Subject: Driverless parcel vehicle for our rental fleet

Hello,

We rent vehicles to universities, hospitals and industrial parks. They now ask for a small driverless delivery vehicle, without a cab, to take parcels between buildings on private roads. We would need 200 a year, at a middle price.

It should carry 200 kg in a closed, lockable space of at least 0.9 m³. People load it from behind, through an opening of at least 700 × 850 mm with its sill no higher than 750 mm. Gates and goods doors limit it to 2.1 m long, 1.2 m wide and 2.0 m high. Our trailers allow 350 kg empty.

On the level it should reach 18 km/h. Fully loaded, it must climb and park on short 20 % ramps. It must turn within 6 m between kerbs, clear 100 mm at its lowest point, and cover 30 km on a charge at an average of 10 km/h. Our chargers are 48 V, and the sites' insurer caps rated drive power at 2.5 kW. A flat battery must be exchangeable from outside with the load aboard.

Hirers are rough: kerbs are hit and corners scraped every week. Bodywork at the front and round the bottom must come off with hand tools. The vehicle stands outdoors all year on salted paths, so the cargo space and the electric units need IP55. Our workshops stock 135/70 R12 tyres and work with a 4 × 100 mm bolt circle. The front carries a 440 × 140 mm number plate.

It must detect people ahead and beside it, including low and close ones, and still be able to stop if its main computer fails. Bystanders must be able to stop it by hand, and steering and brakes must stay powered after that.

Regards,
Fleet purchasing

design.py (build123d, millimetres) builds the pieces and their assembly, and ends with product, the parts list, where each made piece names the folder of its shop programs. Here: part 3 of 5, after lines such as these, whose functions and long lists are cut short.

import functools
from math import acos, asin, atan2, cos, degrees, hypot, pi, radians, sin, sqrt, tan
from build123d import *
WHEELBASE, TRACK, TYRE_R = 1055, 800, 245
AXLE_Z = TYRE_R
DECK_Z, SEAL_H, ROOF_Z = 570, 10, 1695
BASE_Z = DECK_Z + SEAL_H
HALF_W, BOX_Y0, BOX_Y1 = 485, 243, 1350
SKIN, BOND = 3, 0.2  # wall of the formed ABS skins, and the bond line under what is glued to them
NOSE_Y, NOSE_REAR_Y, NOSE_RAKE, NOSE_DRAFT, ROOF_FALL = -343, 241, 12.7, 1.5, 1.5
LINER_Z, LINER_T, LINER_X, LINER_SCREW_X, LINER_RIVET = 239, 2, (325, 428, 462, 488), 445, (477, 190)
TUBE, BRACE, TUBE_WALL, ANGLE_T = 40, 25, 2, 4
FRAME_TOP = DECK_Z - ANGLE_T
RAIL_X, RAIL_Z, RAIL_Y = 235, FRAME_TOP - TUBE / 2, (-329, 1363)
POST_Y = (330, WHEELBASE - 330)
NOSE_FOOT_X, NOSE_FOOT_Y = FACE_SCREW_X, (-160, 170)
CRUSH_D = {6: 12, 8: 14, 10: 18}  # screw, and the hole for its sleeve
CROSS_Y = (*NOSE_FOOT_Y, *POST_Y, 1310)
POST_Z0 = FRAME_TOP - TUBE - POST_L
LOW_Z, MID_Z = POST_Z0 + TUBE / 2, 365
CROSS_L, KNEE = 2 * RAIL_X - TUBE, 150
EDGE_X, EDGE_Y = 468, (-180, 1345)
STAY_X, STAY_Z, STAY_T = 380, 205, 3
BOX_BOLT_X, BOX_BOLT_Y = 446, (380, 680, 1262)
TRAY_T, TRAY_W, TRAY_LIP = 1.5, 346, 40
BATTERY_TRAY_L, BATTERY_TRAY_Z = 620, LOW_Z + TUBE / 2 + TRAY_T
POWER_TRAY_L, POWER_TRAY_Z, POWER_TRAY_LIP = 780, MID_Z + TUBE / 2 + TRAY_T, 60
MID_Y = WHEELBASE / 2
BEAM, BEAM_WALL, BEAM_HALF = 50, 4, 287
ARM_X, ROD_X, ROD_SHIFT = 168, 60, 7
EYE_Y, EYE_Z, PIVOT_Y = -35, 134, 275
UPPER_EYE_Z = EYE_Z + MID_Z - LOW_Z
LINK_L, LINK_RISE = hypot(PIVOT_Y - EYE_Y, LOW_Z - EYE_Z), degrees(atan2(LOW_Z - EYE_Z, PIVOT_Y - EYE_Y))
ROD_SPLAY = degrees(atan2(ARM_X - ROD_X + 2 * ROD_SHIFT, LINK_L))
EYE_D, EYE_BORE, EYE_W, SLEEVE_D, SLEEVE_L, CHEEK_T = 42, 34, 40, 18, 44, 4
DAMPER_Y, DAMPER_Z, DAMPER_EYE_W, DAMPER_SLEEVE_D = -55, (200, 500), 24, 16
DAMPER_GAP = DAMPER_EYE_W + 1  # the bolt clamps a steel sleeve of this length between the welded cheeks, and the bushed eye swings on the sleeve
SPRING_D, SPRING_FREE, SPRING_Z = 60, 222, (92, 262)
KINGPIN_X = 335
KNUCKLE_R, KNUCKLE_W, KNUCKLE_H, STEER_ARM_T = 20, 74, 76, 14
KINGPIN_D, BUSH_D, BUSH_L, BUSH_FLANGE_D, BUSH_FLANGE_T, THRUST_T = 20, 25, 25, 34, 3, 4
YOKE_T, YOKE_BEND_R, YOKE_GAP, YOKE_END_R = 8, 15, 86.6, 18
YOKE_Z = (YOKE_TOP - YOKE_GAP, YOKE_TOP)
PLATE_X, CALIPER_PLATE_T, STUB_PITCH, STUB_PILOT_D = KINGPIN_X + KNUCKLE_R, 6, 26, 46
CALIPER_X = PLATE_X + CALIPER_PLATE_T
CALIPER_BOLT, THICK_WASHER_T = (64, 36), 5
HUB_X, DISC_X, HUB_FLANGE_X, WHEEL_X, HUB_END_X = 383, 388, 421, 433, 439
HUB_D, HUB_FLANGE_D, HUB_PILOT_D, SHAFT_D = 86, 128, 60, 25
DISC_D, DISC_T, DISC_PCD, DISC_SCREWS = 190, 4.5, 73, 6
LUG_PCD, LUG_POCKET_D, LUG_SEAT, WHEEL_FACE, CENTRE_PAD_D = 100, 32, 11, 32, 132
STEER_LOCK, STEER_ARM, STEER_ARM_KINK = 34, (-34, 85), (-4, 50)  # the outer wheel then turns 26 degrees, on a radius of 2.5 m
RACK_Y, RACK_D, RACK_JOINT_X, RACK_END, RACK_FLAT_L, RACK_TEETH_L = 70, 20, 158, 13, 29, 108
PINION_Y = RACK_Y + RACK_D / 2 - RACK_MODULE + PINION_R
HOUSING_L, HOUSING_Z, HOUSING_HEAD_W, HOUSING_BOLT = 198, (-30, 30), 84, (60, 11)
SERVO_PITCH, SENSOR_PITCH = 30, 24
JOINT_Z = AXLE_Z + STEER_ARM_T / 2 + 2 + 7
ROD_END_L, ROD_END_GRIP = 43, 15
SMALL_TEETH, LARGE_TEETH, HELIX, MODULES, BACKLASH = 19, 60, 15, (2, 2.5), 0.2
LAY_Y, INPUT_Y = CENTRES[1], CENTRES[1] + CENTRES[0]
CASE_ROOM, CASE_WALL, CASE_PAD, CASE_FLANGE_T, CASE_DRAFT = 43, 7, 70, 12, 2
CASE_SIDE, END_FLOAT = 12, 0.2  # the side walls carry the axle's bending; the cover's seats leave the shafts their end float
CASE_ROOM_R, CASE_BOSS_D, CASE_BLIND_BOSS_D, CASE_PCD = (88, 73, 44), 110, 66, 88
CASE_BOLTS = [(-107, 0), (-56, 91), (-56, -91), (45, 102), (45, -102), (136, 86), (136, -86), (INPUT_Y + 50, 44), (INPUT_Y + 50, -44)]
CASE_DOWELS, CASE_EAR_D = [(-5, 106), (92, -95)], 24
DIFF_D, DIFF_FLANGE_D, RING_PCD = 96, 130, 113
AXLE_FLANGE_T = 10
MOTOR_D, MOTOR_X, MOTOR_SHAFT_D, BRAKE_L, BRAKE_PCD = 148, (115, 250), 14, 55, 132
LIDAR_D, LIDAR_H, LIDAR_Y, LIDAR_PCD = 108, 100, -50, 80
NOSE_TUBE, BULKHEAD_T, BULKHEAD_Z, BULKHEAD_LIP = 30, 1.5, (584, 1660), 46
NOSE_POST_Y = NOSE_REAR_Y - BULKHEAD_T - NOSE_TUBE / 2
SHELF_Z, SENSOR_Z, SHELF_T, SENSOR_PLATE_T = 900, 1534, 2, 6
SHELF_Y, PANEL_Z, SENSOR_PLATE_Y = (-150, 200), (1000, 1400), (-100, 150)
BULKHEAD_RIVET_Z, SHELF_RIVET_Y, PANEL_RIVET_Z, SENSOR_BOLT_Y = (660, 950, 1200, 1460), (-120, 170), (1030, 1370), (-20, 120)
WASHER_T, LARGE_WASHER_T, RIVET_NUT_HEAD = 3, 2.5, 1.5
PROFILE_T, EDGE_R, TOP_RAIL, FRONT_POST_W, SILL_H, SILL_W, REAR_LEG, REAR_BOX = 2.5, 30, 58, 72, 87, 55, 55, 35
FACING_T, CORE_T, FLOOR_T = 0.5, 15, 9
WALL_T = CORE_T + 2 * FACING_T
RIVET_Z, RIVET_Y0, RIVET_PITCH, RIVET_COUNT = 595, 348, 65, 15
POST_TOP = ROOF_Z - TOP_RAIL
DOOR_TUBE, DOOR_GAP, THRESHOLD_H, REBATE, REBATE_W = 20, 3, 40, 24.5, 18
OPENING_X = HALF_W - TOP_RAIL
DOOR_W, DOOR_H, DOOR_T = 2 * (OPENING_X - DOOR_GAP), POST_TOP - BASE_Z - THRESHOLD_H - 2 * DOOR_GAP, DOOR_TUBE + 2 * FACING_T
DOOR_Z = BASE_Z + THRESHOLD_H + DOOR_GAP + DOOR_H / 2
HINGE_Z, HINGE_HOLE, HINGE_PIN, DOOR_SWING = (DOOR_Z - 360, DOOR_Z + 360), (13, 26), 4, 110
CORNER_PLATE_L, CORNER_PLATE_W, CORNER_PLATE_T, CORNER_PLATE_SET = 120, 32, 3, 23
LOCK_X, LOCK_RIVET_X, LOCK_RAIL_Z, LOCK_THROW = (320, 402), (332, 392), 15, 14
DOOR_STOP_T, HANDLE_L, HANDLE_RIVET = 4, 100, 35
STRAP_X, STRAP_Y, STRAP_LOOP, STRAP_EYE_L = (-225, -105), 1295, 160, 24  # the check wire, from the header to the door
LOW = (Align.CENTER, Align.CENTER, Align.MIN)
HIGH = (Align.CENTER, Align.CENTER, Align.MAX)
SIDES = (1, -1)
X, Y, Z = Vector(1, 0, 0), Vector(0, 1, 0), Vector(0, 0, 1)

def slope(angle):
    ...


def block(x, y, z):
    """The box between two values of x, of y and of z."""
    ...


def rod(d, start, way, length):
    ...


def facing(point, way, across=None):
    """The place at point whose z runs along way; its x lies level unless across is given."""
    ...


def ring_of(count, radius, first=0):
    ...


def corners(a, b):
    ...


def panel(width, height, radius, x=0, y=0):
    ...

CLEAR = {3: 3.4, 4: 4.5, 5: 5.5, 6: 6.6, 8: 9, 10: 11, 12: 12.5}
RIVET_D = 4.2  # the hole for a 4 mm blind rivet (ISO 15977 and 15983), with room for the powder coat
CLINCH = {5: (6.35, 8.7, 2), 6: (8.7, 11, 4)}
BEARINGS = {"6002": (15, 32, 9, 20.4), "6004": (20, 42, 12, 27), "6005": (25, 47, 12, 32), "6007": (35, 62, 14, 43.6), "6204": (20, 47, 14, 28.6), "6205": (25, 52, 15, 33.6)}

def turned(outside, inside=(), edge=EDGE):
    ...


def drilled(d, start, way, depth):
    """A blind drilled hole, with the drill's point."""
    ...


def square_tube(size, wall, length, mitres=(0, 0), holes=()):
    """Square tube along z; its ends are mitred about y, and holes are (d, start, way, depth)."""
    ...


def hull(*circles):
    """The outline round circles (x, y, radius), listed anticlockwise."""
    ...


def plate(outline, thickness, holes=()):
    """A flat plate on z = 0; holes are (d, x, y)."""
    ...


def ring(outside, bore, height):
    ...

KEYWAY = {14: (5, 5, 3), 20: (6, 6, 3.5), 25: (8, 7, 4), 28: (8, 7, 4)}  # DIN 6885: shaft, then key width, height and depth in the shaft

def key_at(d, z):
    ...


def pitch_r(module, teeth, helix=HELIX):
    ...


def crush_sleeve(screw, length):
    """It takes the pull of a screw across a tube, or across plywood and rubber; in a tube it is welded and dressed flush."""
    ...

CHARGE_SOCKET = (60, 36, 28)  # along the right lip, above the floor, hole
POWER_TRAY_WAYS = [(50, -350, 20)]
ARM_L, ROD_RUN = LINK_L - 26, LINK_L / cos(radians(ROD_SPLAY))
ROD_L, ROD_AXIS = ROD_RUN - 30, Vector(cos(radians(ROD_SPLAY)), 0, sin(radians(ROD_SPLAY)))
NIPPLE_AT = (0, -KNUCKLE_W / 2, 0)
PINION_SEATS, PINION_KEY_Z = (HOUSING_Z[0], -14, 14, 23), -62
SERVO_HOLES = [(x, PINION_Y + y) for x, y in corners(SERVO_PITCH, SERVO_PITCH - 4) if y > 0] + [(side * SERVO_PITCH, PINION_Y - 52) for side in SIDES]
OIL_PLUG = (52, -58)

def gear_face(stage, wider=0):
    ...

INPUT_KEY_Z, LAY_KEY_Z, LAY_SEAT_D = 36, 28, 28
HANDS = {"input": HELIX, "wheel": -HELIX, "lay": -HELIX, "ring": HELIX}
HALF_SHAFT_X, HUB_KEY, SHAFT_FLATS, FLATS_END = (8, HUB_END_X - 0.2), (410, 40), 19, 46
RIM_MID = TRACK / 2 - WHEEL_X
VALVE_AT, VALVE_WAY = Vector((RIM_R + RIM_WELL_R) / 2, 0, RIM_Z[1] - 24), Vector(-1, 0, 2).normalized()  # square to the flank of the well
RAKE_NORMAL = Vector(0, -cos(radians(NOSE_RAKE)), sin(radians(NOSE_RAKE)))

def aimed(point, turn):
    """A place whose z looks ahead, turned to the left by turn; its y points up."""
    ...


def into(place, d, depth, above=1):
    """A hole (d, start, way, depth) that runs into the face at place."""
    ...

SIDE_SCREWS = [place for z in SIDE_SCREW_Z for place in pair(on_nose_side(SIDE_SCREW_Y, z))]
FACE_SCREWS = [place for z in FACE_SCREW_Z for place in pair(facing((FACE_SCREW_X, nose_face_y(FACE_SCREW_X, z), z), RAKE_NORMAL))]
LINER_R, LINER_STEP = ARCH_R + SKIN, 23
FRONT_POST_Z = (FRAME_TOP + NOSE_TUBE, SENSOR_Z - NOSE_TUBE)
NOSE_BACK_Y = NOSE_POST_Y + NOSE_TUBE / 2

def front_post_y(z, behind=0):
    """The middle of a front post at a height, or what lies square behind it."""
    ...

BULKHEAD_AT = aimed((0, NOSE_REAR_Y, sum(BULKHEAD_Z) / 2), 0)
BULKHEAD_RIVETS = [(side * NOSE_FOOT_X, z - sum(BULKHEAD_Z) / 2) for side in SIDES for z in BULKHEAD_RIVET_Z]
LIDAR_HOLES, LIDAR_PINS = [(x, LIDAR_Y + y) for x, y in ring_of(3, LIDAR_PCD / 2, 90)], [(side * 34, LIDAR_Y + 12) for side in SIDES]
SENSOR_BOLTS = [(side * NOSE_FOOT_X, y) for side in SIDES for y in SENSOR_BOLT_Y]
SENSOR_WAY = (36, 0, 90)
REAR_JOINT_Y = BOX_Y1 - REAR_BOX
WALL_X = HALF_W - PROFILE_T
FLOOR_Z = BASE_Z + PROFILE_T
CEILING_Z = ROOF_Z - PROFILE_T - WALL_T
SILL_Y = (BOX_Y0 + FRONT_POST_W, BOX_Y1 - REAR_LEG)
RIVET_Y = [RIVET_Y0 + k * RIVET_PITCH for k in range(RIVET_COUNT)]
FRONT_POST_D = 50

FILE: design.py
PROFILE_EDGE = 0.5  # the die rounds the edges that a hand meets round the door


def box_profile(name):
    """The section of an edge profile, with its outer corner at the origin and its legs along +x and +y."""
    t = PROFILE_T
    legs = {"top rail": (TOP_RAIL, TOP_RAIL), "header": (TOP_RAIL, TOP_RAIL), "front post": (FRONT_POST_D, FRONT_POST_W), "sill": (SILL_W, SILL_H),
            "jamb": (TOP_RAIL, REAR_LEG), "threshold": (THRESHOLD_H, REAR_LEG)}[name]
    radius = EDGE_R if name in ("top rail", "jamb") else 0
    with BuildSketch() as section:
        Rectangle(*legs, align=Align.MIN)
        if radius:
            fillet(section.vertices().sort_by_distance((0, 0))[0], radius)
        with BuildSketch(mode=Mode.SUBTRACT) as room:
            with Locations((t, t)):
                Rectangle(*legs, align=Align.MIN)
            if radius:
                fillet(room.vertices().sort_by_distance((0, 0))[0], radius - t)
        if name in ("jamb", "threshold"):  # a closed box
            with Locations((legs[0], REAR_BOX)):
                Rectangle(t, REAR_BOX - 1, align=Align.MAX)
                Rectangle(legs[0] - 2, t, align=Align.MAX)
        if name == "jamb":
            with Locations((0, REAR_BOX)):
                Rectangle(1.2, 3, align=(Align.MIN, Align.MAX), mode=Mode.SUBTRACT)
            outer = section.face().outer_wire().vertices()
            fillet([corner for corner in outer if round(corner.X) in (0, legs[0]) and round(corner.Y) != radius or round(corner.Y) == legs[1]], PROFILE_EDGE)
    return section.sketch


def box_bar(name):
    """(profile, length, holes) of the box's edge bars, which run along z."""
    post, sill = POST_TOP - BASE_Z, SILL_Y[1] - SILL_Y[0]
    if name in ("left sill", "right sill"):
        along = lambda y: y - SILL_Y[0] if name == "left sill" else SILL_Y[1] - y
        holes = [(RIVET_D, (0, RIVET_Z - BASE_Z, along(y)), (1, 0, 0), PROFILE_T) for y in RIVET_Y] + [(CRUSH_D[10], (HALF_W - BOX_BOLT_X, 0, along(y)), (0, 1, 0), PROFILE_T) for y in BOX_BOLT_Y]
        return "sill", sill, holes
    hinges = [(RIVET_D, (TOP_RAIL + DOOR_GAP / 2 - HINGE_HOLE[0], 0, POST_TOP - z - side * HINGE_HOLE[1]), (0, 1, 0), PROFILE_T) for z in HINGE_Z for side in SIDES]
    return {"top rail": ("top rail", REAR_JOINT_Y - BOX_Y0, []), "front header": ("header", 2 * OPENING_X, []), "front post": ("front post", post, []),
            "front sill": ("sill", 2 * (HALF_W - FRONT_POST_D), []), "lock post": ("jamb", post, []), "hinge post": ("jamb", post, hinges),
            "rear header": ("jamb", 2 * OPENING_X, []), "threshold": ("threshold", 2 * OPENING_X, [])}[name]


def edge_bar(name):
    profile, length, holes = box_bar(name)
    with BuildPart() as bar:
        extrude(box_profile(profile), amount=length)
        for hole in holes:
            add(rod(*hole), mode=Mode.SUBTRACT)
    return bar.part


def make_top_rail():
    return edge_bar("top rail")


def make_front_header():
    return edge_bar("front header")


def make_front_box_post():
    return edge_bar("front post")


def make_left_sill():
    return edge_bar("left sill")


def make_right_sill():
    return edge_bar("right sill")


def make_front_sill():
    return edge_bar("front sill")


def make_lock_post():
    return edge_bar("lock post")


def make_hinge_post():
    return edge_bar("hinge post")


def make_rear_header():
    return edge_bar("rear header")


def make_threshold():
    return edge_bar("threshold")


DOOR_STOP_L = {"upright": DOOR_H + 2 * DOOR_GAP, "level": 2 * (OPENING_X - REBATE_W)}


def door_stop(name):
    with BuildPart() as bar:
        Box(REBATE_W, DOOR_STOP_T, DOOR_STOP_L[name])
    return bar.part


def make_upright_door_stop():
    return door_stop("upright")


def make_level_door_stop():
    return door_stop("level")


def make_corner_cap():
    """Its top faces lie on x = 0, y = 0 and z = REAR_BOX - 2; it is the same on both sides of the box when turned over."""
    with BuildPart() as cap:
        Box(TOP_RAIL, TOP_RAIL, REAR_BOX - 2, align=Align.MIN)
        fillet([edge for edge in cap.edges() if sum(abs(v) < 0.01 for v in (edge.center().X, edge.center().Y, edge.center().Z - REAR_BOX + 2)) == 2], EDGE_R)
    return cap.part


def make_corner_plate():
    """Ties a post of the door frame to the header, behind the corner cap."""
    with BuildPart() as knee:
        with BuildSketch() as outline:
            Rectangle(CORNER_PLATE_L, CORNER_PLATE_W, align=Align.MIN)
            Rectangle(CORNER_PLATE_W, CORNER_PLATE_L, align=Align.MIN)
            fillet(outline.vertices(), 5)
        extrude(amount=CORNER_PLATE_T)
    return knee.part


def wall_size(name):
    """Width and height of a sandwich panel."""
    return {"side": (REAR_JOINT_Y - BOX_Y0 - PROFILE_T, ROOF_Z - EDGE_R - FLOOR_Z), "front": (2 * (WALL_X - WALL_T), CEILING_Z - FLOOR_Z),
            "roof": (2 * (HALF_W - EDGE_R), REAR_JOINT_Y - BOX_Y0 - PROFILE_T)}[name]


def wall_layer(name, thickness, rivet_hole=0):
    width, height = wall_size(name)
    holes = [(rivet_hole, y - BOX_Y0 - PROFILE_T - width / 2, RIVET_Z - FLOOR_Z - height / 2) for y in RIVET_Y if rivet_hole]
    return plate(Face.make_rect(width, height), thickness, holes)


def make_side_facing():
    return wall_layer("side", FACING_T, RIVET_D)


def make_side_core():
    return wall_layer("side", CORE_T, 12)


def make_side_lining():
    return wall_layer("side", FACING_T)


def make_front_facing():
    return wall_layer("front", FACING_T)


def make_front_core():
    return wall_layer("front", CORE_T)


def make_roof_facing():
    return wall_layer("roof", FACING_T)


def make_roof_core():
    return wall_layer("roof", CORE_T)


BOX_BOLTS = [(side * BOX_BOLT_X, y) for side in SIDES for y in BOX_BOLT_Y]
FLOOR_WAY = (12, -395, 1265)


def make_floor():
    front = BOX_Y0 + PROFILE_T + WALL_T
    return plate(panel(2 * (WALL_X - WALL_T) - 1, REAR_JOINT_Y - front - 1, 5, 0, (REAR_JOINT_Y + front) / 2), FLOOR_T, [FLOOR_WAY, *((CRUSH_D[10], *at) for at in BOX_BOLTS)])


def make_box_sleeve():
    return crush_sleeve(10, FLOOR_Z + FLOOR_T - DECK_Z)


def make_large_washer():
    return ring(30, 10.5, LARGE_WASHER_T)


def make_deck_strip():
    return plate(block((HALF_W - SILL_W, HALF_W + 1), (NOSE_REAR_Y, BOX_Y1), (0, 1)).faces().sort_by(Axis.Z)[-1].moved(Pos(0, 0, -1)), SEAL_H, [(CRUSH_D[10], BOX_BOLT_X, y) for y in BOX_BOLT_Y])


TAIL_STRIP_W = 54


def make_tail_strip():
    return plate(Face.make_rect(2 * OPENING_X, TAIL_STRIP_W), SEAL_H + ANGLE_T)


PAD_SIZE = (20, FLOOR_Z - FRAME_TOP, 960)


def make_floor_pad():
    with BuildPart() as strip:
        Box(*PAD_SIZE, align=LOW)
    return strip.part


DOOR_RAIL_L = DOOR_W - 2 * DOOR_TUBE
FACING_SET = 1.5 * TUBE_WALL  # the door's facing ends on the flat of the tubes, so that a hand meets their round corners and not its edge
DOOR_RIVETS = [(DOOR_W / 2 + DOOR_GAP / 2 - HINGE_HOLE[0], z - DOOR_Z + side * HINGE_HOLE[1]) for z in HINGE_Z for side in SIDES]
HINGE_STILE_HOLES = [(RIVET_D, (x - (DOOR_W - DOOR_TUBE) / 2, DOOR_TUBE / 2, z + DOOR_H / 2), (0, -1, 0), 3) for x, z in DOOR_RIVETS]
LOCK_RAIL_HOLES, STRAP_RAIL_HOLES = ([(RIVET_D, (0, -DOOR_TUBE / 2, x + DOOR_RAIL_L / 2), (0, 1, 0), 3) for x in run] for run in (LOCK_RIVET_X, STRAP_X[1:]))
LOCK_STILE_HOLES = [(RIVET_D, (0, DOOR_TUBE / 2, DOOR_H / 2 + side * HANDLE_RIVET), (0, -1, 0), 3) for side in SIDES]
LOCK_RIVETS = [(x, side * LOCK_RAIL_Z) for x in LOCK_RIVET_X for side in SIDES]
STILE_X, DOOR_RAIL_Z = (DOOR_W - DOOR_TUBE) / 2, (DOOR_H - DOOR_TUBE) / 2
STRAP_RAIL_Z = DOOR_RAIL_Z - DOOR_TUBE
DOOR_CORE_Z = {"Lower": (-DOOR_RAIL_Z, -LOCK_RAIL_Z), "Upper": (LOCK_RAIL_Z, STRAP_RAIL_Z)}  # between these rails


def make_hinge_stile():
    return square_tube(DOOR_TUBE, TUBE_WALL, DOOR_H, holes=HINGE_STILE_HOLES)


def make_lock_stile():
    return square_tube(DOOR_TUBE, TUBE_WALL, DOOR_H, holes=LOCK_STILE_HOLES)


def make_door_rail():
    return square_tube(DOOR_TUBE, TUBE_WALL, DOOR_RAIL_L)


def make_lock_rail():
    return square_tube(DOOR_TUBE, TUBE_WALL, DOOR_RAIL_L, holes=LOCK_RAIL_HOLES)


def make_strap_rail():
    return square_tube(DOOR_TUBE, TUBE_WALL, DOOR_RAIL_L, holes=STRAP_RAIL_HOLES)


def make_door_facing():
    return plate(panel(DOOR_W - 2 * FACING_SET, DOOR_H - 2 * FACING_SET, 2), FACING_T, [(RIVET_D, *at) for at in DOOR_RIVETS + [(-STILE_X, side * HANDLE_RIVET) for side in SIDES]])


def make_door_lining():
    return plate(panel(DOOR_W, DOOR_H, 2), FACING_T, [(RIVET_D, *at) for at in (*LOCK_RIVETS, (STRAP_X[1], STRAP_RAIL_Z))])


def door_core(name):
    low, high = DOOR_CORE_Z[name]
    return plate(Face.make_rect(DOOR_RAIL_L - 1, high - low - DOOR_TUBE - 1), DOOR_TUBE)


def make_lower_door_core():
    return door_core("Lower")


def make_upper_door_core():
    return door_core("Upper")


def make_door_handle():
    with BuildPart() as pull:
        with BuildSketch(Plane.XZ) as section:
            Polygon((-8, 0), (9, 0), (9, 21), (30, 21), (30, 24), (6, 24), (6, 2), (-8, 2), align=None)
            fillet(section.vertices().filter_by(lambda v: v.Y > 20), 1.2)
        extrude(amount=HANDLE_L / 2, both=True)
        add([rod(RIVET_D, (0, side * HANDLE_RIVET, 0), Z, 2) for side in SIDES], mode=Mode.SUBTRACT)
    return pull.part


def make_strap_lug():
    reach = BOX_Y1 - REBATE - DOOR_STOP_T - STRAP_Y
    return plate(hull((0, 0, 10), (40, reach, 0), (-40, reach, 0)), DOOR_STOP_T, [(RIVET_D, 0, 0)])


def make_strap_eye():
    with BuildPart() as eye:
        add([plate(hull((0, 0, 6), (12, 0, 3)), 2, [(RIVET_D, 0, 0)]), rod(6, (10, 0, 3), X, STRAP_EYE_L - 10)])
    return eye.part


DOOR_SEAL = (12, 5)
DOOR_SEAL_L = {"upright": DOOR_H, "level": 2 * OPENING_X - REBATE_W - DOOR_SEAL[0]}  # they butt at the corners


def door_seal(name):
    with BuildPart() as strip:
        Box(*DOOR_SEAL, DOOR_SEAL_L[name])
    return strip.part


def make_upright_door_seal():
    return door_seal("upright")


def make_level_door_seal():
    return door_seal("level")


def hinge_leaf(side):
    """A leaf of the door's hinge, with its back on z = 0 and the pin along y; the fixed leaf (side 1) carries the pin."""
    with BuildPart() as leaf:
        add(block((side * (HINGE_PIN + 0.3), side * 24), (-40, 40), (0, 2)))
        for y0, y1 in ((-40, -14.1), (14.1, 40)) if side > 0 else ((-14, 14),):
            add([rod(2 * HINGE_PIN, (0, y0, HINGE_PIN), Y, y1 - y0), block((0, side * 6), (y0, y1), (0, 2))])
        if side < 0:  # the lug that meets the fixed leaf when the door is wide open
            add(block((0, 10), (-14, 14), (2, 6)).rotate(Axis((0, 0, HINGE_PIN), Y), -DOOR_SWING))
        add(rod(4 if side > 0 else 4.1, (0, -40, HINGE_PIN), Y, 80), mode=Mode.ADD if side > 0 else Mode.SUBTRACT)
        add([rod(RIVET_D, (side * HINGE_HOLE[0], way * HINGE_HOLE[1], 0), Z, 2) for way in SIDES], mode=Mode.SUBTRACT)
    return leaf.part


LOCK_BOLT_Z, LOCK_KNOB_X = (REBATE + DOOR_STOP_T - DOOR_T + 0.1, 16), LOCK_X[1] - 10


def make_lock_case():
    low, high = LOCK_BOLT_Z[0] - 0.1, LOCK_BOLT_Z[1] + 0.1
    with BuildPart() as case:
        add([plate(panel(LOCK_X[1] - LOCK_X[0], 44, 4, sum(LOCK_X) / 2), 3, [(RIVET_D, *at) for at in LOCK_RIVETS]), block(LOCK_X, (-10, 10), (0, 21))])
        add([block((LOCK_X[1] - 38, LOCK_X[1] - 18), (-8.1, 8.1), (low, high)), block((LOCK_X[1] - 20, LOCK_X[1]), (-6.1, 6.1), (low, high))], mode=Mode.SUBTRACT)
        add(block((LOCK_KNOB_X - LOCK_THROW - 5, LOCK_KNOB_X + 5), (-4.5, 4.5), (low, 21)), mode=Mode.SUBTRACT)
    return case.part


def make_lock_bolt():
    """Bevelled so that the door slams shut, and with a knob that opens it from inside."""
    (low, high), tip = LOCK_BOLT_Z, LOCK_X[1] + LOCK_THROW
    with BuildPart() as bolt:
        with BuildSketch(Plane.XZ):
            Polygon((LOCK_X[1] - 20, low), (tip, low), (tip, low + 1), (tip - 9, high), (LOCK_X[1] - 20, high), align=None)
        extrude(amount=6, both=True)
        add([block((LOCK_X[1] - 38 + LOCK_THROW, LOCK_X[1] - 18), (-8, 8), LOCK_BOLT_Z), rod(8, (LOCK_KNOB_X, 0, low), Z, 28)])
    return bolt.part


# ======================================================================== Electrics

MOUNTS = {"battery tray": Pos(0, MID_Y, BATTERY_TRAY_Z), "power tray": Pos(0, MID_Y, POWER_TRAY_Z), "shelf": Pos(0, 0, SHELF_Z + SHELF_T),
          "panel": aimed((0, NOSE_POST_Y - NOSE_TUBE / 2 - SHELF_T, 0), 0), "sensor plate": Pos(0, 0, SENSOR_Z + SENSOR_PLATE_T)}
EAR, EAR_T, SOCKET_L, SOCKET_PITCH = 16, 3, 12, 18
UNITS = {  # mount, x, y, turn, (length, width, height), sockets, screws, fins
    "Battery": ("battery tray", 0, 22, 0, (510, 280, 160), 0, 2, 0),
    "Contactor box": ("power tray", -280, -118, 180, (150, 90, 80), 8, 4, 0),
    "Brake actuator": ("power tray", -78, -118, 180, (180, 90, 90), 6, 4, 0),
    "Fuse box": ("power tray", -320, 135, 0, (92, 70, 45), 5, 2, 0),
    "Motor controller": ("power tray", -95, 115, 0, (200, 105, 70), 7, 4, 9),
    "Converter": ("power tray", 124, 115, 0, (150, 100, 55), 2, 4, 7),
    "Backup battery": ("power tray", 318, 115, 0, (90, 70, 95), 1, 2, 0),
    "Main computer": ("shelf", -90, 50, 0, (300, 190, 75), 16, 4, 14),
    "Inertial unit": ("shelf", 170, 50, 0, (100, 80, 40), 3, 2, 0),
    "Backup computer": ("panel", -130, 1120, 0, (180, 120, 55), 3, 4, 9),
    "Network switch": ("panel", 130, 1120, 0, (170, 100, 35), 6, 2, 0),
    "Gateway": ("panel", 130, 1320, 0, (130, 90, 35), 2, 2, 0),
    "Recorder": ("panel", -130, 1320, 0, (110, 80, 30), 1, 2, 0),
    "Left antenna": ("sensor plate", 200, 40, 180, (64, 64, 26), 1, 2, 0),
    "Right antenna": ("sensor plate", -200, 40, 180, (64, 64, 26), 1, 2, 0),
    "Control case": ("power tray", 120, -118, 180, (136, 96, 32), 0, 4, 0),
}


def unit_screws(name):
    (length, width, _), screws = UNITS[name][4], UNITS[name][6]
    if name == "Battery":  # its far flange slides under two hooks
        return [(-(length + EAR) / 2, side * (width / 2 - 12)) for side in SIDES]
    return corners((length + EAR) / 2, width / 2 - 12) if screws == 4 else [(side * (length + EAR) / 2, 0) for side in SIDES]


def unit_spot(name):
    _, x, y, turn = UNITS[name][:4]
    return Pos(x, y) * Rot(0, 0, turn)


def unit_at(name):
    return MOUNTS[UNITS[name][0]] * unit_spot(name)


def unit_holes(mount):
    """The holes (d, x, y) for the units' M5 screws: tapped in the sensor plate, for clinch nuts in the sheets."""
    return [(5 if mount == "sensor plate" else CLINCH[5][0], *tuple((unit_spot(name) * Pos(*at)).position)[:2]) for name in UNITS if UNITS[name][0] == mount for at in unit_screws(name)]


def unit_sockets(name):
    (_, width, height), count = UNITS[name][4:6]
    if name == "Battery":
        return [facing((-UNITS[name][4][0] / 2, y, 90), -X) for y in (-70, -20, 30)]
    return [facing(((k - (count - 1) / 2) * SOCKET_PITCH, -width / 2, min(height / 2, 22)), -Y) for k in range(count)]


def unit(name):
    """A sealed unit as sold: a case with two screw flanges, keyed sockets with their plugs along one side, and fins if it runs warm."""
    (length, width, height), _, _, fins = UNITS[name][4:]
    with BuildPart() as case:
        extrude(panel(length, width, 6), amount=height)
        chamfer(case.edges().group_by(Axis.Z)[-1], 2)
        add(plate(panel(length + 2 * EAR, width - 8, 4), EAR_T, [(CLEAR[5], *at) for at in unit_screws(name)]))
        if fins:
            with Locations((0, 0, height)):
                with GridLocations((length - 24) / fins, 1, fins, 1):
                    Box((length - 24) / fins - 4, width, 14, align=HIGH, mode=Mode.SUBTRACT)
        for place in unit_sockets(name):
            add(place * turned((0, 16, SOCKET_L - 4, 11, SOCKET_L), edge=0))
        if name == "Brake actuator":  # reservoir
            add(Pos(-40, 0, height) * turned((0, 56, 26, 34, 36), edge=2))
    return case.part


def make_battery_hook():
    """About the tip of the battery's flange, with a lead-in."""
    with BuildPart() as hook:
        with BuildSketch():
            Polygon((0, 0), (24, 0), (24, 8), (9, 18), (-12, 18), (-12, EAR_T + 2), (0, EAR_T + 0.1), align=None)
        extrude(amount=CHEEK_T)
    return hook.part


CONTROL_WALL, CONTROL_FLOOR, BOARD_Z, BOARD_SIZE, BOARD_T, LID_T = 4, 3, 9, (112, 66), 1.6, 2
GASKET_T, GASKET_REBATE = 2, 1.4  # the lid seats on the rim with its foam squeezed by 30 %
BOARD_HOLES, LID_HOLES = [(x, y + 6) for x, y in corners(51, 28)], corners(62, 42)
BOARD_PLUG_X, BOARD_PLUG_Y = (-48, -34, -12, 16, 39), -12
CONTROL_SOCKETS = [facing((x, -UNITS["Control case"][4][1] / 2, 20), -Y) for x in (-44, -22, 0, 22, 44)]


def control_room():
    length, width, _ = UNITS["Control case"][4]
    with BuildSketch() as room:
        Rectangle(length - 2 * CONTROL_WALL, width - 2 * CONTROL_WALL)
        with Locations(*LID_HOLES):
            Circle(5, mode=Mode.SUBTRACT)
        offset(amount=-4.5)
        offset(amount=4.5)
    return room.sketch

def gasket_outline(play=0.0):
    with BuildSketch() as outline:
        add(control_room())
        offset(amount=CONTROL_WALL / 2 - play)
    return outline.sketch


def make_lid_gasket():
    return plate(gasket_outline(0.2), GASKET_T)


def control_well():
    """The floor between the four pads that carry the board."""
    (x, top), (_, low), (length, width, _) = BOARD_HOLES[0], BOARD_HOLES[1], UNITS["Control case"][4]
    with BuildSketch() as well:
        RectangleRounded(2 * (x - 4), width - 2 * CONTROL_WALL, 4.5)
        with Locations((0, (top + low) / 2)):
            RectangleRounded(length - 2 * CONTROL_WALL, top - low - 8, 4.5)
    return well.sketch


def make_control_case():
    length, width, height = UNITS["Control case"][4]
    with BuildPart() as case:
        extrude(panel(length, width, 6), amount=height)
        add(plate(panel(length + 2 * EAR, width, 6), EAR_T, [(CLEAR[5], *at) for at in unit_screws("Control case")]))
        extrude(Pos(0, 0, BOARD_Z) * control_room(), amount=height, mode=Mode.SUBTRACT)
        extrude(Pos(0, 0, height) * gasket_outline(), amount=-GASKET_REBATE, mode=Mode.SUBTRACT)
        extrude(Pos(0, 0, CONTROL_FLOOR) * control_well(), amount=BOARD_Z, mode=Mode.SUBTRACT)
        add([rod(3, (x, y, 0), Z, BOARD_Z) for x, y in BOARD_HOLES] + [drilled(4, (x, y, height), -Z, 12) for x, y in LID_HOLES], mode=Mode.SUBTRACT)
        add([rod(*into(place, 12.2, CONTROL_WALL)) for place in CONTROL_SOCKETS], mode=Mode.SUBTRACT)
    return case.part


def make_control_lid():
    return plate(panel(*UNITS["Control case"][4][:2], 6), LID_T, [(CLEAR[4], *at) for at in LID_HOLES])


def make_control_board():
    return plate(panel(*BOARD_SIZE, 3, 0, 6), BOARD_T, [(3.2, *at) for at in BOARD_HOLES])


def make_control_socket():
    return turned((-9, 12, 0, 17, 3, 14, SOCKET_L), (-9, 8, SOCKET_L))


def make_charge_socket():
    return turned((-26, CHARGE_SOCKET[2], 0, 40, 4, 32, 22), (-26, 0, 6, 24, 22))


def grommet(hole, sheet, bore):
    return turned((-sheet - 1.5, hole + 2, -sheet, hole, 0, hole + 6, 2), (-sheet - 1.5, bore, 2), edge=0)


def make_tray_grommet():
    return grommet(POWER_TRAY_WAYS[0][0], TRAY_T, 44)


def make_mast_grommet():
    return grommet(SENSOR_WAY[0], SENSOR_PLATE_T, 30)


def make_floor_grommet():
    return grommet(FLOOR_WAY[0], FLOOR_T, 4.2)


def make_rubber_washer():
    return ring(20, 6.2, WASHER_T)


# ======================================================================== Putting it together

COPIES, BODIES, JOINS = {}, {"frame": []}, []
OUT, IN = 1, -1  # a piece comes from its own +z or -z
FLIP, SPIN = Rot(180, 0, 0), Rot(0, 0, 180)
ENDS = {"front": Pos(), "rear": Pos(0, WHEELBASE, 0) * SPIN}
HANDED = {1: "left", -1: "right"}


def xyz(point):
    return [round(value, 4) for value in Vector(point)]


def turned_by(place, way):
    return (place * Pos(way)).position - place.position


def up(z):
    return Pos(0, 0, z)


def listed(names):
    return [names] if isinstance(names, str) else names


def join(how, some, others):
    JOINS.extend([a, b, how] for a in listed(some) for b in listed(others))


class Bench:
    """A group of pieces, in the order in which they go together; places and ways are given in the axes of base."""

    def __init__(self, name, body="frame", base=Pos()):
        self.name, self.body, self.base, self.steps = name, body, base, []

    def copy(self, piece, place, body=None):
        COPIES.setdefault(piece, []).append(self.base * place)
        name = f"{piece}-{len(COPIES[piece])}"
        BODIES.setdefault(body or self.body, []).append(name)
        return name

    def step(self, names, way, travel, **more):
        """way is a direction, or a list of straight moves from the place outward."""
        moves = {"path": [xyz(turned_by(self.base, move)) for move in way]} if isinstance(way, list) else {"from": xyz(turned_by(self.base, way)), "travel": travel}
        self.steps.append({"put": names, **(moves if self.steps else {}), **more})

    def put(self, piece, places, way=OUT, travel=60, body=None, **joins):
        """Puts one copy or several; glue, weld, press and so on name the copies that each is joined to."""
        many, runs, names = isinstance(places, list), {}, []
        for place in places if many else [places]:
            names.append(self.copy(piece, place, body))
            come = turned_by(place, Z * way) if isinstance(way, int) else way
            runs.setdefault(str(come if isinstance(come, list) else [round(value, 3) + 0 for value in come]), (come, []))[1].append(names[-1])
        for come, run in runs.values():
            self.step(run, come, travel)
        for how, others in joins.items():
            join(how, names, others)
        return names if many else names[0]

    def unit(self, parts, way, travel=60):
        """Puts the parts (piece, place, body) of a bought unit in one step."""
        names = [self.copy(*part) for part in parts]
        self.step(names, turned_by(parts[0][1], Z * way) if isinstance(way, int) else way, travel)
        return names

    def bearing(self, size, place, way, inner, outer, travel=60):
        return self.unit([(f"Bearing {size} inner ring", place, inner), (f"Bearing {size} outer ring", place, outer)], way, travel)

    def screws(self, d, length, places, kind="Screw", body=None):
        return self.put(f"{kind} M{d}x{length}", places, OUT, length + 2, body)

    def bolts(self, d, length, grip, places, kind="Bolt", body=None):
        """Bolts right through, each with a lock nut."""
        self.screws(d, length, places, kind, body)
        self.put(f"Lock nut M{d}", [place * up(-grip) * FLIP for place in places], OUT, length - grip + 1, body)

    def rivets(self, grip, places, body=None, kind="Rivet"):
        return self.put(f"{kind} for {grip:g} mm", places, OUT, 14, body)

    def key(self, d, length, place, z, body=None):
        return self.put(f"Key {KEYWAY[d][0]}x{length}", place * key_at(d, z), turned_by(place, X), 12, body)

    def take(self, group, way, travel=100, **more):
        self.steps.append({"group": group.name, "steps": group.steps})
        self.step([f"@{group.name}"], way, travel, **more)


def sheet_with_nuts(piece, mount, thickness):
    bench = Bench(mount, base=MOUNTS[mount] * up(-thickness))
    sheet = bench.put(piece, Pos())
    bench.put("Clinch nut M5", [Pos(x, y) * FLIP for _, x, y in unit_holes(mount)], travel=10, press=sheet)
    return bench, sheet


def across(x, y, z):
    """The place of a plate or an eye that stands across the vehicle: its z runs along x, its x along y."""
    return facing((x, y, z), X, Y)


def cheeks(x, gap, y, z):
    return [across(x + gap / 2, y, z), across(x - gap / 2 - CHEEK_T, y, z)]


def outboard(side, x, gap, y, z):
    """The place of a bolt's head on the outer one of two cheeks."""
    return facing((side * (x + gap / 2 + CHEEK_T), y, z), side * X)


def stay_place(end, side):
    """Where a stay lies against the outside of a liner."""
    way = turned_by(ENDS[end], -Y)
    return facing(ENDS[end].position + way * (LINER_R + LINER_T) + Vector(side * STAY_X, 0, STAY_Z), way, side * X)


def weld_frame(line):
    half, under = TUBE / 2, FRAME_TOP - TUBE
    cross = lambda y, z: across(-CROSS_L / 2, y, z)
    posts = {}
    for side in SIDES:
        sill = line.put("Post", facing((side * RAIL_X, POST_Y[0] + half, LOW_Z), Y), -Z) if side > 0 else None
        if side < 0:
            lows = [line.put("Cross tube", cross(y, LOW_Z), -X, weld=posts[1, y]) for y in POST_Y]
        for k, y in enumerate(POST_Y):
            posts[side, y] = line.put("Post", Pos(side * RAIL_X, y, POST_Z0), Z, weld=sill or lows[k])
        sills = [sill] if side > 0 else [*sills, line.put("Post", facing((-RAIL_X, POST_Y[0] + half, LOW_Z), Y), -Z, weld=[posts[-1, y] for y in POST_Y])]
    group, pan = sheet_with_nuts("Battery tray", "battery tray", TRAY_T)
    line.take(group, Z, 400)
    join("weld", pan, sills)
    line.put("Battery hook", [unit_at("Battery") * facing((UNITS["Battery"][4][0] / 2 + EAR + 0.3, side * 100, 0), -Y) for side in SIDES], Z, weld=pan)
    mids = [line.put("Cross tube", cross(y, MID_Z), Z, 220, weld=[posts[side, y] for side in SIDES]) for y in POST_Y]
    group, pan = sheet_with_nuts("Power tray", "power tray", TRAY_T)
    line.take(group, Z, 200)
    join("weld", pan, mids)
    rails = {side: line.put("Rail", facing((side * RAIL_X, RAIL_Y[0], RAIL_Z), Y), Z, weld=[posts[side, y] for y in POST_Y]) for side in SIDES}
    line.put("Cross tube", [cross(y, RAIL_Z) for y in CROSS_Y], Z, weld=list(rails.values()))
    for side, rail in rails.items():
        riggers = [line.put("Nose outrigger" if y in NOSE_FOOT_Y else "Outrigger", facing((side * (RAIL_X + half), y, RAIL_Z), side * X, Y), Z, weld=rail) for y in CROSS_Y]
        for y, rigger in zip(NOSE_FOOT_Y, riggers):
            line.put("Outrigger sleeve", Pos(side * NOSE_FOOT_X, y, under), weld=rigger)
        for y in POST_Y:
            line.put("Knee brace", facing((side * (RAIL_X + half), y, under - KNEE), (side, 0, 1), (-side, 0, 1)), Vector(side, 0, -1).normalized(), weld=[posts[side, y], riggers[CROSS_Y.index(y)]])
        line.put("Knee brace", facing((side * RAIL_X, POST_Y[1] + half, under - KNEE), (0, 1, 1), (0, -1, 1)), Vector(0, 1, -1).normalized(), weld=[posts[side, POST_Y[1]], rail])
        for end, y in zip(("Front", "Rear"), (RAIL_Y[0] + BRACE / 2, RAIL_Y[1] - BRACE / 2)):
            hanger = line.put(f"{end} hanger", facing((side * RAIL_X, y, under), -Z), -Z, weld=rail)
            line.put("Hanger sleeve", [place * up(-BRACE) for place in boss_places(end.lower()) if place.position.X * side > 0], weld=hanger)
            line.put(f"{end} stay", stay_place(end.lower(), side), weld=hanger)
        edge = line.put(f"{HANDED[side].title()} deck edge", facing((side * EDGE_X, EDGE_Y[side > 0], DECK_Z), -side * Y, -side * X), Z, weld=riggers)
        line.put("Tail tab", across(side * (EDGE_X - ANGLE_T / 2) - ANGLE_T / 2, EDGE_Y[1], DECK_Z - TUBE), -Z, weld=edge)
        for k, end in enumerate(ENDS.values()):
            x = side * (1 - 2 * k)
            for tube, reach, z in ((lows[k], ARM_X, LOW_Z), (mids[k], ROD_X, MID_Z)):
                line.put("Frame cheek", [end * place for place in cheeks(x * reach, SLEEVE_L, PIVOT_Y, z)], turned_by(end, -Y), weld=tube)
            line.put("Damper cheek", [end * place for place in cheeks(x * RAIL_X, DAMPER_GAP, DAMPER_Y, DAMPER_Z[1])], -Z, weld=rail)


def weld_brackets(bench, base, side, beam):
    """The cheeks for the links and the lugs for the damper, on one side of an axle."""
    bench.put("Axle cheek", [base * place for place in cheeks(side * ARM_X, SLEEVE_L, 0, AXLE_Z)], turned_by(base, -Y), 80, weld=beam)
    bench.put("Damper lug", [base * place for place in cheeks(side * RAIL_X, DAMPER_GAP, DAMPER_Y, DAMPER_Z[0])], -Z, weld=beam)


def corner_name(end, side):
    """side is as seen in the axes of that end."""
    return f"{end} {HANDED[side if end == 'front' else -side]}"


def link_eyes(kind, side):
    """The middles of a link's eyes, on the axle and on the frame."""
    return (Vector(side * ARM_X, EYE_Y, EYE_Z), Vector(side * ARM_X, PIVOT_Y, LOW_Z)) if kind == "arm" else (Vector(side * ARM_X, EYE_Y, UPPER_EYE_Z), Vector(side * ROD_X, PIVOT_Y, MID_Z))


def link(end, side, kind):
    name = f"{corner_name(end, side)} {kind}"
    bench, (near, far) = Bench(name, name, ENDS[end]), link_eyes(kind, side)
    shift = side * ROD_SHIFT * X * (kind == "rod")
    way = (far - near - 2 * shift).normalized()
    if kind == "arm":
        tube = bench.put("Trailing arm", facing(near + way * (LINK_L - ARM_L) / 2, way, X))
    else:
        tube = bench.put("Lateral rod", facing(near + shift + way * (ROD_RUN - ROD_L) / 2, way, -side * X - way * sin(radians(ROD_SPLAY))))
    for point, come, holder in ((near, -way, f"{end} axle"), (far, way, "frame")):
        eye = bench.put("Link eye", across(*point), come, weld=tube)
        bench.put("Pivot bush", [across(*point), across(*point) * FLIP], press=eye)
        bench.put("Bush sleeve", across(*point), body=holder)
    return bench


def hang_links(axle, end):
    local = Bench("", axle.body, ENDS[end])
    local.steps = axle.steps
    for side in SIDES:
        for kind, come in (("arm", -Z), ("rod", Z)):
            local.take(link(end, side, kind), come, 120)
            local.bolts(12, 70, SLEEVE_L + 2 * CHEEK_T, [outboard(side, ARM_X, SLEEVE_L, EYE_Y, link_eyes(kind, side)[0].Z)])
        name, foot = corner_name(end, side), Pos(side * RAIL_X, DAMPER_Y, DAMPER_Z[0])
        sleeves = [(f"{end.title()} damper sleeve", across(side * RAIL_X, DAMPER_Y, z), holder) for z, holder in zip(DAMPER_Z, (axle.body, "frame"))]
        local.unit([(f"{end.title()} damper body", foot, f"{name} damper"), (f"{end.title()} damper rod", foot, f"{name} damper rod"), (f"{end.title()} coil spring", foot * up(SPRING_Z[0]), f"{name} damper"), *sleeves], Z, 200)
        head = outboard(side, RAIL_X, DAMPER_GAP, DAMPER_Y, DAMPER_Z[0])
        local.put("Lock nut M10", head * up(-DAMPER_GAP - 2 * CHEEK_T) * FLIP, -Y)
        local.screws(10, 50, [head], "Bolt")


def wheel_end(end, side):
    """The axes of a wheel end: z runs outward from the vehicle's middle, x forward."""
    return facing((0, WHEELBASE * (end == "rear"), AXLE_Z), side * X, -Y)


def hub_group(end, side):
    name = f"{end} {HANDED[side]}"
    bench = Bench(f"{name} hub", f"{name} wheel", wheel_end(end, side))
    hub_copy = bench.put(f"{end.title()} hub", Pos())
    bench.put("Wheel stud", [Pos(x, y, HUB_FLANGE_X + 35) for x, y in ring_of(4, LUG_PCD / 2)])
    bench.put("Brake disc", up(DISC_X), IN)
    bench.screws(6, 16, [Pos(x, y, DISC_X) * FLIP for x, y in ring_of(DISC_SCREWS, DISC_PCD / 2, 30)])
    if end == "front":
        width, knuckle = BEARINGS["6205"][2], f"{HANDED[side]} knuckle"
        join("press", bench.bearing("6205", up(HUB_X), IN, knuckle, None)[1], hub_copy)
        bench.put("Hub spacer", up(HUB_X + width), body=knuckle)
        join("press", bench.bearing("6205", up(HUB_END_X - width), OUT, knuckle, None)[1], hub_copy)
    return bench


def fit_caliper(bench):
    bench.put("Caliper", Pos(), X, 80)
    bench.screws(8, 20, [Pos(CALIPER_BOLT[0], way * CALIPER_BOLT[1], PLATE_X) * FLIP for way in SIDES])


def steering_gear():
    bench, shaft = Bench("steering gear", "front axle", up(AXLE_Z)), Pos(0, PINION_Y, 0) * Rot(0, 0, -90)
    housing = bench.put("Rack housing", Pos())
    bench.put("Bronze bush", [facing((side * HOUSING_L / 2, RACK_Y, 0), side * X) for side in SIDES], press=housing)
    bench.put("Rack", Pos(0, RACK_Y, 0), X, 300, "rack")
    pinion = Bench("pinion", "pinion", up(AXLE_Z) * shaft)
    spindle = pinion.put("Steering pinion", Pos())
    join("press", pinion.bearing("6004", up(PINION_SEATS[0]), IN, None, "front axle", 80)[0], spindle)
    pinion.key(14, 25, Pos(), PINION_KEY_Z)
    bench.take(pinion, -Z, 70)
    for race, seat in zip(bench.bearing("6002", shaft * up(PINION_SEATS[2]), OUT, "pinion", None), (spindle, housing)):
        join("press", race, seat)
    bench.put("Sensor magnet", shaft * up(PINION_SEATS[3] + 3), body="pinion", glue=spindle)
    bench.put("Angle sensor", Pos(0, PINION_Y, HOUSING_Z[1]))
    bench.screws(4, 12, [Pos(side * SENSOR_PITCH, PINION_Y, HOUSING_Z[1] + 4) for side in SIDES])
    bench.unit([("Steering servo", Pos(0, PINION_Y, HOUSING_Z[0]), None), ("Servo output", shaft * up(HOUSING_Z[0]), "pinion")], IN, 80)
    bench.screws(6, 20, [Pos(x, y, HOUSING_Z[0] - 8) * FLIP for x, y in SERVO_HOLES])
    return bench


def tie_joints(side):
    return Vector(side * RACK_JOINT_X, RACK_Y, JOINT_Z), Vector(side * (KINGPIN_X + STEER_ARM[0]), STEER_ARM[1], JOINT_Z)


def tie_rod(side):
    name, (inner, outer) = f"{HANDED[side]} tie rod", tie_joints(side)
    bench, way = Bench(name, name), (outer - inner).normalized()
    bench.put("Tie rod", facing((inner + outer) / 2, way))
    for point, toward, holder in ((inner, way, "rack"), (outer, -way, f"{HANDED[side]} knuckle")):
        bench.put("Thin nut M10", facing(point + toward * ROD_END_L, toward), -toward, 30)
        bench.unit([("Rod end", facing(point, Z, toward), None), ("Rod end ball", Pos(point), holder)], -toward, 30)
    return bench


def front_axle():
    axle = Bench("front axle", "front axle")
    beam = axle.put("Front beam", facing((-BEAM_HALF, 0, AXLE_Z), X, Z))
    axle.put("Beam sleeve", [facing((x, BEAM / 2, AXLE_Z + z), -Y) for x, z in corners(*HOUSING_BOLT)], weld=beam)
    for side in SIDES:
        axle.put("Yoke", facing((side * BEAM_HALF, 0, AXLE_Z + sum(YOKE_Z) / 2), Z, side * X), side * X, weld=beam)
        weld_brackets(axle, ENDS["front"], side, beam)
    axle.take(steering_gear(), Y)
    axle.screws(8, 65, [facing((x, -BEAM / 2, AXLE_Z + z), -Y) for x, z in corners(*HOUSING_BOLT)])
    for side in SIDES:
        body, pivot = f"{HANDED[side]} knuckle", Pos(side * KINGPIN_X, 0, AXLE_Z)
        bench = Bench(body, body, wheel_end("front", side))
        local = bench.base.inverse() * pivot
        knuckle = bench.put("Knuckle", local * Rot(0, 90 - 90 * side, 0))
        bench.put("Bronze bush", [local * turn * up(KNUCKLE_H / 2) for turn in (Pos(), FLIP)], press=knuckle)
        bench.put("Grease nipple", local * facing(NIPPLE_AT, -Y))
        bench.put("Caliper plate", up(PLATE_X))
        bench.put("Stub axle", Pos())
        bench.screws(8, 30, [Pos(x, y, CALIPER_X + 8) for x, y in corners(STUB_PITCH, STUB_PITCH)])
        bench.take(hub_group("front", side), Z)
        bench.put("Thick washer", up(HUB_END_X))
        bench.put("Lock nut M16", up(HUB_END_X + THICK_WASHER_T))
        fit_caliper(bench)
        axle.take(bench, side * X)
        axle.put("Thrust bearing", pivot * up(YOKE_Z[1] - THRUST_T), -Y, 45)
        axle.put("Kingpin", pivot * up(YOKE_Z[1] + YOKE_T), travel=140)
        axle.put("Thick washer", pivot * up(YOKE_Z[0] - YOKE_T) * FLIP, travel=30)
        axle.put("Lock nut M16", pivot * up(YOKE_Z[0] - YOKE_T - THICK_WASHER_T) * FLIP, travel=30)
        holders = list(zip(tie_joints(side), ("rack", body)))
        for point, holder in holders:
            axle.put("Washer M10", Pos(point) * up(-9), travel=20, body=holder)
        axle.take(tie_rod(side), Z, 40)
        for point, holder in holders:
            axle.screws(10, 30, [Pos(point) * up(7)], "Bolt", holder)
    hang_links(axle, "front")
    return axle


GEARBOX = across(0, WHEELBASE, AXLE_Z)
SHAFTS = {"differential": Pos(), "layshaft": Pos(LAY_Y, 0, 0), "motor": Pos(INPUT_Y, 0, 0)}
SHAFT_BEARINGS = {"differential": "6007", "layshaft": "6204", "motor": "6005"}


def gear_shaft(name):
    bench = Bench(f"{name} shaft", name, GEARBOX * SHAFTS[name])
    if name == "motor":
        shaft = bench.put("Input pinion", Pos())
    elif name == "layshaft":
        shaft = bench.put("Layshaft", Pos())
        bench.key(LAY_SEAT_D, 25, Pos(), LAY_KEY_Z)
        bench.put("Lay wheel", Pos(), press=shaft)
    else:
        shaft = bench.unit([("Differential", Pos(), None), ("Side gear", Pos(), "rear left wheel"), ("Side gear", FLIP, "rear right wheel")], OUT)[0]
        bench.put("Ring gear", Pos(), IN)
        bench.screws(8, 30, [Pos(x, y, gear_face(1)[1] + 8) for x, y in ring_of(6, RING_PCD / 2)])
    inner, outer = bench.bearing(SHAFT_BEARINGS[name], up(CASE_ROOM), OUT, None, "rear axle")
    join("press", inner, shaft)
    return bench, shaft, outer


def rear_axle():
    axle = Bench("rear axle", "rear axle", GEARBOX)
    case = axle.put("Motor case", Pos())
    axle.put("Dowel 6x20", [Pos(x, y, -10) for x, y in CASE_DOWELS], IN, press=case)
    shafts = {}
    for name, module, hand in (("motor", 0, 0), ("layshaft", MODULES[0], HANDS["wheel"]), ("differential", MODULES[1], HANDS["ring"])):
        group, shafts[name], seated = gear_shaft(name)
        winds = {"lead": round(2 * pi * pitch_r(module, LARGE_TEETH) / slope(hand), 1), "at": xyz((GEARBOX * SHAFTS[name]).position)} if hand else {}
        axle.take(group, -Z, 130, **winds)
    for name, shaft in shafts.items():
        inner, outer = axle.bearing(SHAFT_BEARINGS[name], SHAFTS[name] * FLIP * up(CASE_ROOM), OUT, name, None)
        join("press", inner, shaft)
    cover = axle.put("Cover case", FLIP, travel=80, press=outer)
    join("press", seated, case)
    axle.screws(6, 25, [Pos(x, y, -CASE_FLANGE_T) * FLIP for x, y in CASE_BOLTS])
    for turn, half, plug in ((Pos(), case, "Drain plug"), (FLIP, cover, "Filler plug")):
        axle.put(plug, turn * Pos(*OIL_PLUG, CASE_ROOM + CASE_SIDE))
        axle.put("Shaft seal", turn * up(CASE_ROOM + BEARINGS["6007"][2] + 1), press=half)

    motor = Bench("motor", "rear axle", GEARBOX * SHAFTS["motor"])
    motor.unit([("Motor stator", Pos(), None), ("Motor rotor", Pos(), "motor")], OUT)
    motor.key(MOTOR_SHAFT_D, 25, Pos(), INPUT_KEY_Z, "motor")
    motor.key(20, 20, Pos(), MOTOR_X[1] + 13, "motor")
    motor.unit([("Parking brake", up(MOTOR_X[1]), None), ("Brake rotor", up(MOTOR_X[1]), "motor")], OUT)
    motor.screws(6, 65, [Pos(x, y, MOTOR_X[1] + BRAKE_L) for x, y in ring_of(3, BRAKE_PCD / 2)])
    axle.take(motor, Z)
    for x, y in ring_of(4, CASE_PCD / 2):
        axle.put("Bolt M8x25", SHAFTS["motor"] * Pos(x, y, CASE_PAD + 10), [26 * Z, Vector(x, y) * 1.2])

    for side in SIDES:
        base, wheel, width = wheel_end("rear", side), f"rear {HANDED[side]} wheel", BEARINGS["6205"][2]
        sleeve = Bench(f"{HANDED[side]} axle tube", "rear axle")
        tube = sleeve.put("Axle tube", base * up(CASE_PAD + AXLE_FLANGE_T))
        sleeve.put("Axle flange", base, IN, weld=tube)
        sleeve.put("Bearing carrier", base, weld=tube)
        weld_brackets(sleeve, ENDS["rear"], -side, tube)
        end = Bench("", "rear axle", base)
        end.steps = axle.steps
        end.take(sleeve, Z, 30)
        for x, y in ring_of(4, CASE_PCD / 2):
            end.put("Bolt M8x25", Pos(x, y, CASE_PAD + AXLE_FLANGE_T), [26 * Z, Vector(x, y) + (Y if x > 1 else -Y if x < -1 else Y * y / 40) * 90])
        drive = Bench(f"{HANDED[side]} half shaft", wheel, base)
        shaft = drive.put("Half shaft", Pos())
        drive.put("Shaft collar", up(PLATE_X - width - 16), travel=130, press=shaft)
        drive.bearing("6205", up(PLATE_X - width), OUT, None, "rear axle", 130)
        end.take(drive, Z, 380)
        end.put("Caliper plate", up(PLATE_X), travel=100)
        end.screws(8, 20, [Pos(x, y, CALIPER_X) for x, y in corners(STUB_PITCH, STUB_PITCH)])
        end.put("Shaft spacer", up(PLATE_X), travel=100, body=wheel)
        end.key(SHAFT_D, HUB_KEY[1], Pos(), HUB_KEY[0], wheel)
        end.take(hub_group("rear", side), Z, 80)
        end.put("End washer", up(HUB_END_X), body=wheel)
        end.screws(10, 25, [up(HUB_END_X + 5)], "Bolt", wheel)
        fit_caliper(end)
    hang_links(axle, "rear")
    return axle


def hang_axle(line, axle, end):
    line.take(axle, -Z, 420)
    for side in SIDES:
        for x, z in ((ARM_X, LOW_Z), (ROD_X, MID_Z)):
            head = ENDS[end] * outboard(side, x, SLEEVE_L, PIVOT_Y, z)
            line.put("Bolt M12x70", head, [turned_by(head, Z * (265 - x)), -400 * Z])
            line.put("Lock nut M12", head * up(-SLEEVE_L - 2 * CHEEK_T) * FLIP, [turned_by(head, -19 * Z), turned_by(ENDS[end], -45 * Y), -400 * Z])
        line.bolts(10, 50, DAMPER_GAP + 2 * CHEEK_T, [ENDS[end] * outboard(side, RAIL_X, DAMPER_GAP, DAMPER_Y, DAMPER_Z[1])])


def fit_wheel(line, end, side):
    body, base = f"{end} {HANDED[side]} wheel", wheel_end(end, side) * up(WHEEL_X)
    bench = Bench(body, body, base)
    wheel = bench.put("Wheel", Pos())
    bench.put("Valve", facing(VALVE_AT, VALVE_WAY), IN, 28, press=wheel)
    bench.put("Tyre", up(RIM_MID), travel=160, press=wheel)
    line.take(bench, side * X, 200)
    line.put("Wheel nut", [base * Pos(x, y, LUG_SEAT) for x, y in ring_of(4, LUG_PCD / 2)], body=body)
    line.put("Hub cap", base, body=body, press=wheel)


def fit_unit(bench, name, way=OUT):
    bench.put(name, unit_at(name), way, 160)
    bench.screws(5, 8, [unit_at(name) * Pos(*at, EAR_T) for at in unit_screws(name)])


def controller():
    bench, height = Bench("controller", base=unit_at("Control case")), UNITS["Control case"][4][2]
    bench.put("Control case", Pos())
    bench.put("Control socket", CONTROL_SOCKETS, travel=20)
    bench.put("Control nut", [place * up(-CONTROL_WALL) * FLIP for place in CONTROL_SOCKETS], [8 * Y, 40 * Z])
    bench.put("Control board", up(BOARD_Z))
    bench.screws(3, 8, [Pos(*at, BOARD_Z + BOARD_T) for at in BOARD_HOLES])
    gasket = bench.put("Lid gasket", up(height - GASKET_T))
    bench.put("Control lid", up(height), glue=gasket)
    bench.screws(4, 10, [Pos(*at, height + LID_T) for at in LID_HOLES])
    return bench


CHARGE_AT = MOUNTS["power tray"] * facing((-POWER_TRAY_L / 2, CHARGE_SOCKET[0], CHARGE_SOCKET[1] - TRAY_T), -X)


def fit_electrics(line):
    lift = 200 * Z
    line.put("Tray grommet", MOUNTS["power tray"] * Pos(*POWER_TRAY_WAYS[0][1:]), travel=20, press="Power tray-1")
    line.put("Charge socket", CHARGE_AT, travel=40)
    line.put("Socket nut", CHARGE_AT * up(-TRAY_T) * FLIP, travel=30)
    fit_unit(line, "Contactor box", [170 * X, lift])
    for name in ("Brake actuator", "Fuse box", "Backup battery", "Motor controller", "Converter"):
        fit_unit(line, name)
    line.take(controller(), Z, 200)
    line.screws(5, 8, [unit_at("Control case") * Pos(*at, EAR_T) for at in unit_screws("Control case")])
    line.put("Battery", unit_at("Battery"), -X, 780)
    for x, y in unit_screws("Battery"):
        line.put("Screw M5x8", unit_at("Battery") * Pos(x, y, EAR_T), [10 * Z, x * X])


def nose_frame():
    bench, half, (low, high) = Bench("nose frame"), NOSE_TUBE / 2, FRONT_POST_Z
    level = lambda x, y, z: facing((x, y, z), -Y, Z)
    tie = lambda y, z: across(half - NOSE_FOOT_X, y, z)
    ties = []
    for side in SIDES:
        x = side * NOSE_FOOT_X
        runner = bench.put("Runner", level(x, NOSE_BACK_Y, low - half), side * X, weld=ties[:2])
        bench.put("Runner sleeve", [Pos(x, y, FRAME_TOP) for y in NOSE_FOOT_Y], weld=runner)
        rear = bench.put("Rear nose post", Pos(x, NOSE_POST_Y, low), Z, weld=runner)
        front = bench.put("Front nose post", facing((x, front_post_y(low), low), X.cross(RAKE_NORMAL) * -1, RAKE_NORMAL), Z, weld=runner)
        bench.put("Shelf bearer", level(x, NOSE_POST_Y - half, SHELF_Z - half), side * X, weld=[rear, front])
        top = bench.put("Top runner", level(x, NOSE_BACK_Y, high + half), Z, weld=[rear, front, *ties[2:]])
        bench.put("Top runner sleeve", [Pos(x, y, high) for y in SENSOR_BOLT_Y], weld=top)
        if side > 0:
            ties = bench.put("Nose tie", [tie(y, low - half) for y in (front_post_y(low), NOSE_POST_Y)], -X, weld=runner)
            ties += bench.put("Nose tie", [tie(y, high + half) for y in (SENSOR_PLATE_Y[0] + 5, NOSE_POST_Y)], -X, weld=top)
        bench.put("Rivet nut", [place * up(-SKIN - WASHER_T - RIVET_NUT_HEAD) for place in FACE_SCREWS if place.position.X * side > 0], travel=20, stake=front)
    bench.take(sheet_with_nuts("Shelf", "shelf", SHELF_T)[0], [5 * Z, 650 * X])
    bench.rivets(SHELF_T + TUBE_WALL, [Pos(side * NOSE_FOOT_X, y, SHELF_Z + SHELF_T) for side in SIDES for y in SHELF_RIVET_Y])
    bench.take(sheet_with_nuts("Equipment panel", "panel", SHELF_T)[0], [-5 * Y, 650 * X])
    bench.rivets(SHELF_T + TUBE_WALL, [MOUNTS["panel"] * Pos(side * NOSE_FOOT_X, z) for side in SIDES for z in PANEL_RIVET_Z])
    for name in UNITS:
        if UNITS[name][0] in ("shelf", "panel"):
            fit_unit(bench, name)
    mast = Bench("sensor mast")
    deck = mast.put("Sensor plate", up(SENSOR_Z))
    mast.put("Mast grommet", Pos(*SENSOR_WAY[1:], SENSOR_Z + SENSOR_PLATE_T), travel=20, press=deck)
    for piece, at in zip(("Dowel 4x12", "Diamond pin"), LIDAR_PINS):  # the dowel places the lidar, and the diamond pin only keeps it from turning
        mast.put(piece, Pos(*at, SENSOR_Z), press=deck)
    mast.put("Lidar", Pos(0, LIDAR_Y, SENSOR_Z + SENSOR_PLATE_T))
    mast.screws(5, 12, [Pos(*at, SENSOR_Z) * FLIP for at in LIDAR_HOLES])
    for name in ("Left antenna", "Right antenna"):
        fit_unit(mast, name)
    bench.take(mast, Z)
    bench.bolts(6, 45, SENSOR_PLATE_T + NOSE_TUBE, [Pos(*at, SENSOR_Z + SENSOR_PLATE_T) for at in SENSOR_BOLTS], "Screw")
    wall = Bench("bulkhead")
    sheet = wall.put("Bulkhead", BULKHEAD_AT)
    wall.put("Clinch nut M6", [place * up(-SKIN - BULKHEAD_T) * FLIP for place in SIDE_SCREWS], travel=10, press=sheet)
    bench.take(wall, Y)
    bench.rivets(BULKHEAD_T + TUBE_WALL, [BULKHEAD_AT * Pos(*at) * FLIP for at in BULKHEAD_RIVETS])
    return bench


def fit_pod(bench, piece, place, skin):
    pod = bench.put(piece, place, glue=skin)
    bench.put("Camera", place, IN, 80, glue=pod)


def bond(bench, piece, places, skin):
    """Probes and lamps are bedded in sealant."""
    bench.put(piece, [place * up(BOND) for place in places], glue=skin)


def fit_button(bench, piece, place):
    bench.put(piece, place * up(0.1))  # on its sealing washer
    bench.put("Button nut", place * up(-SKIN) * FLIP)
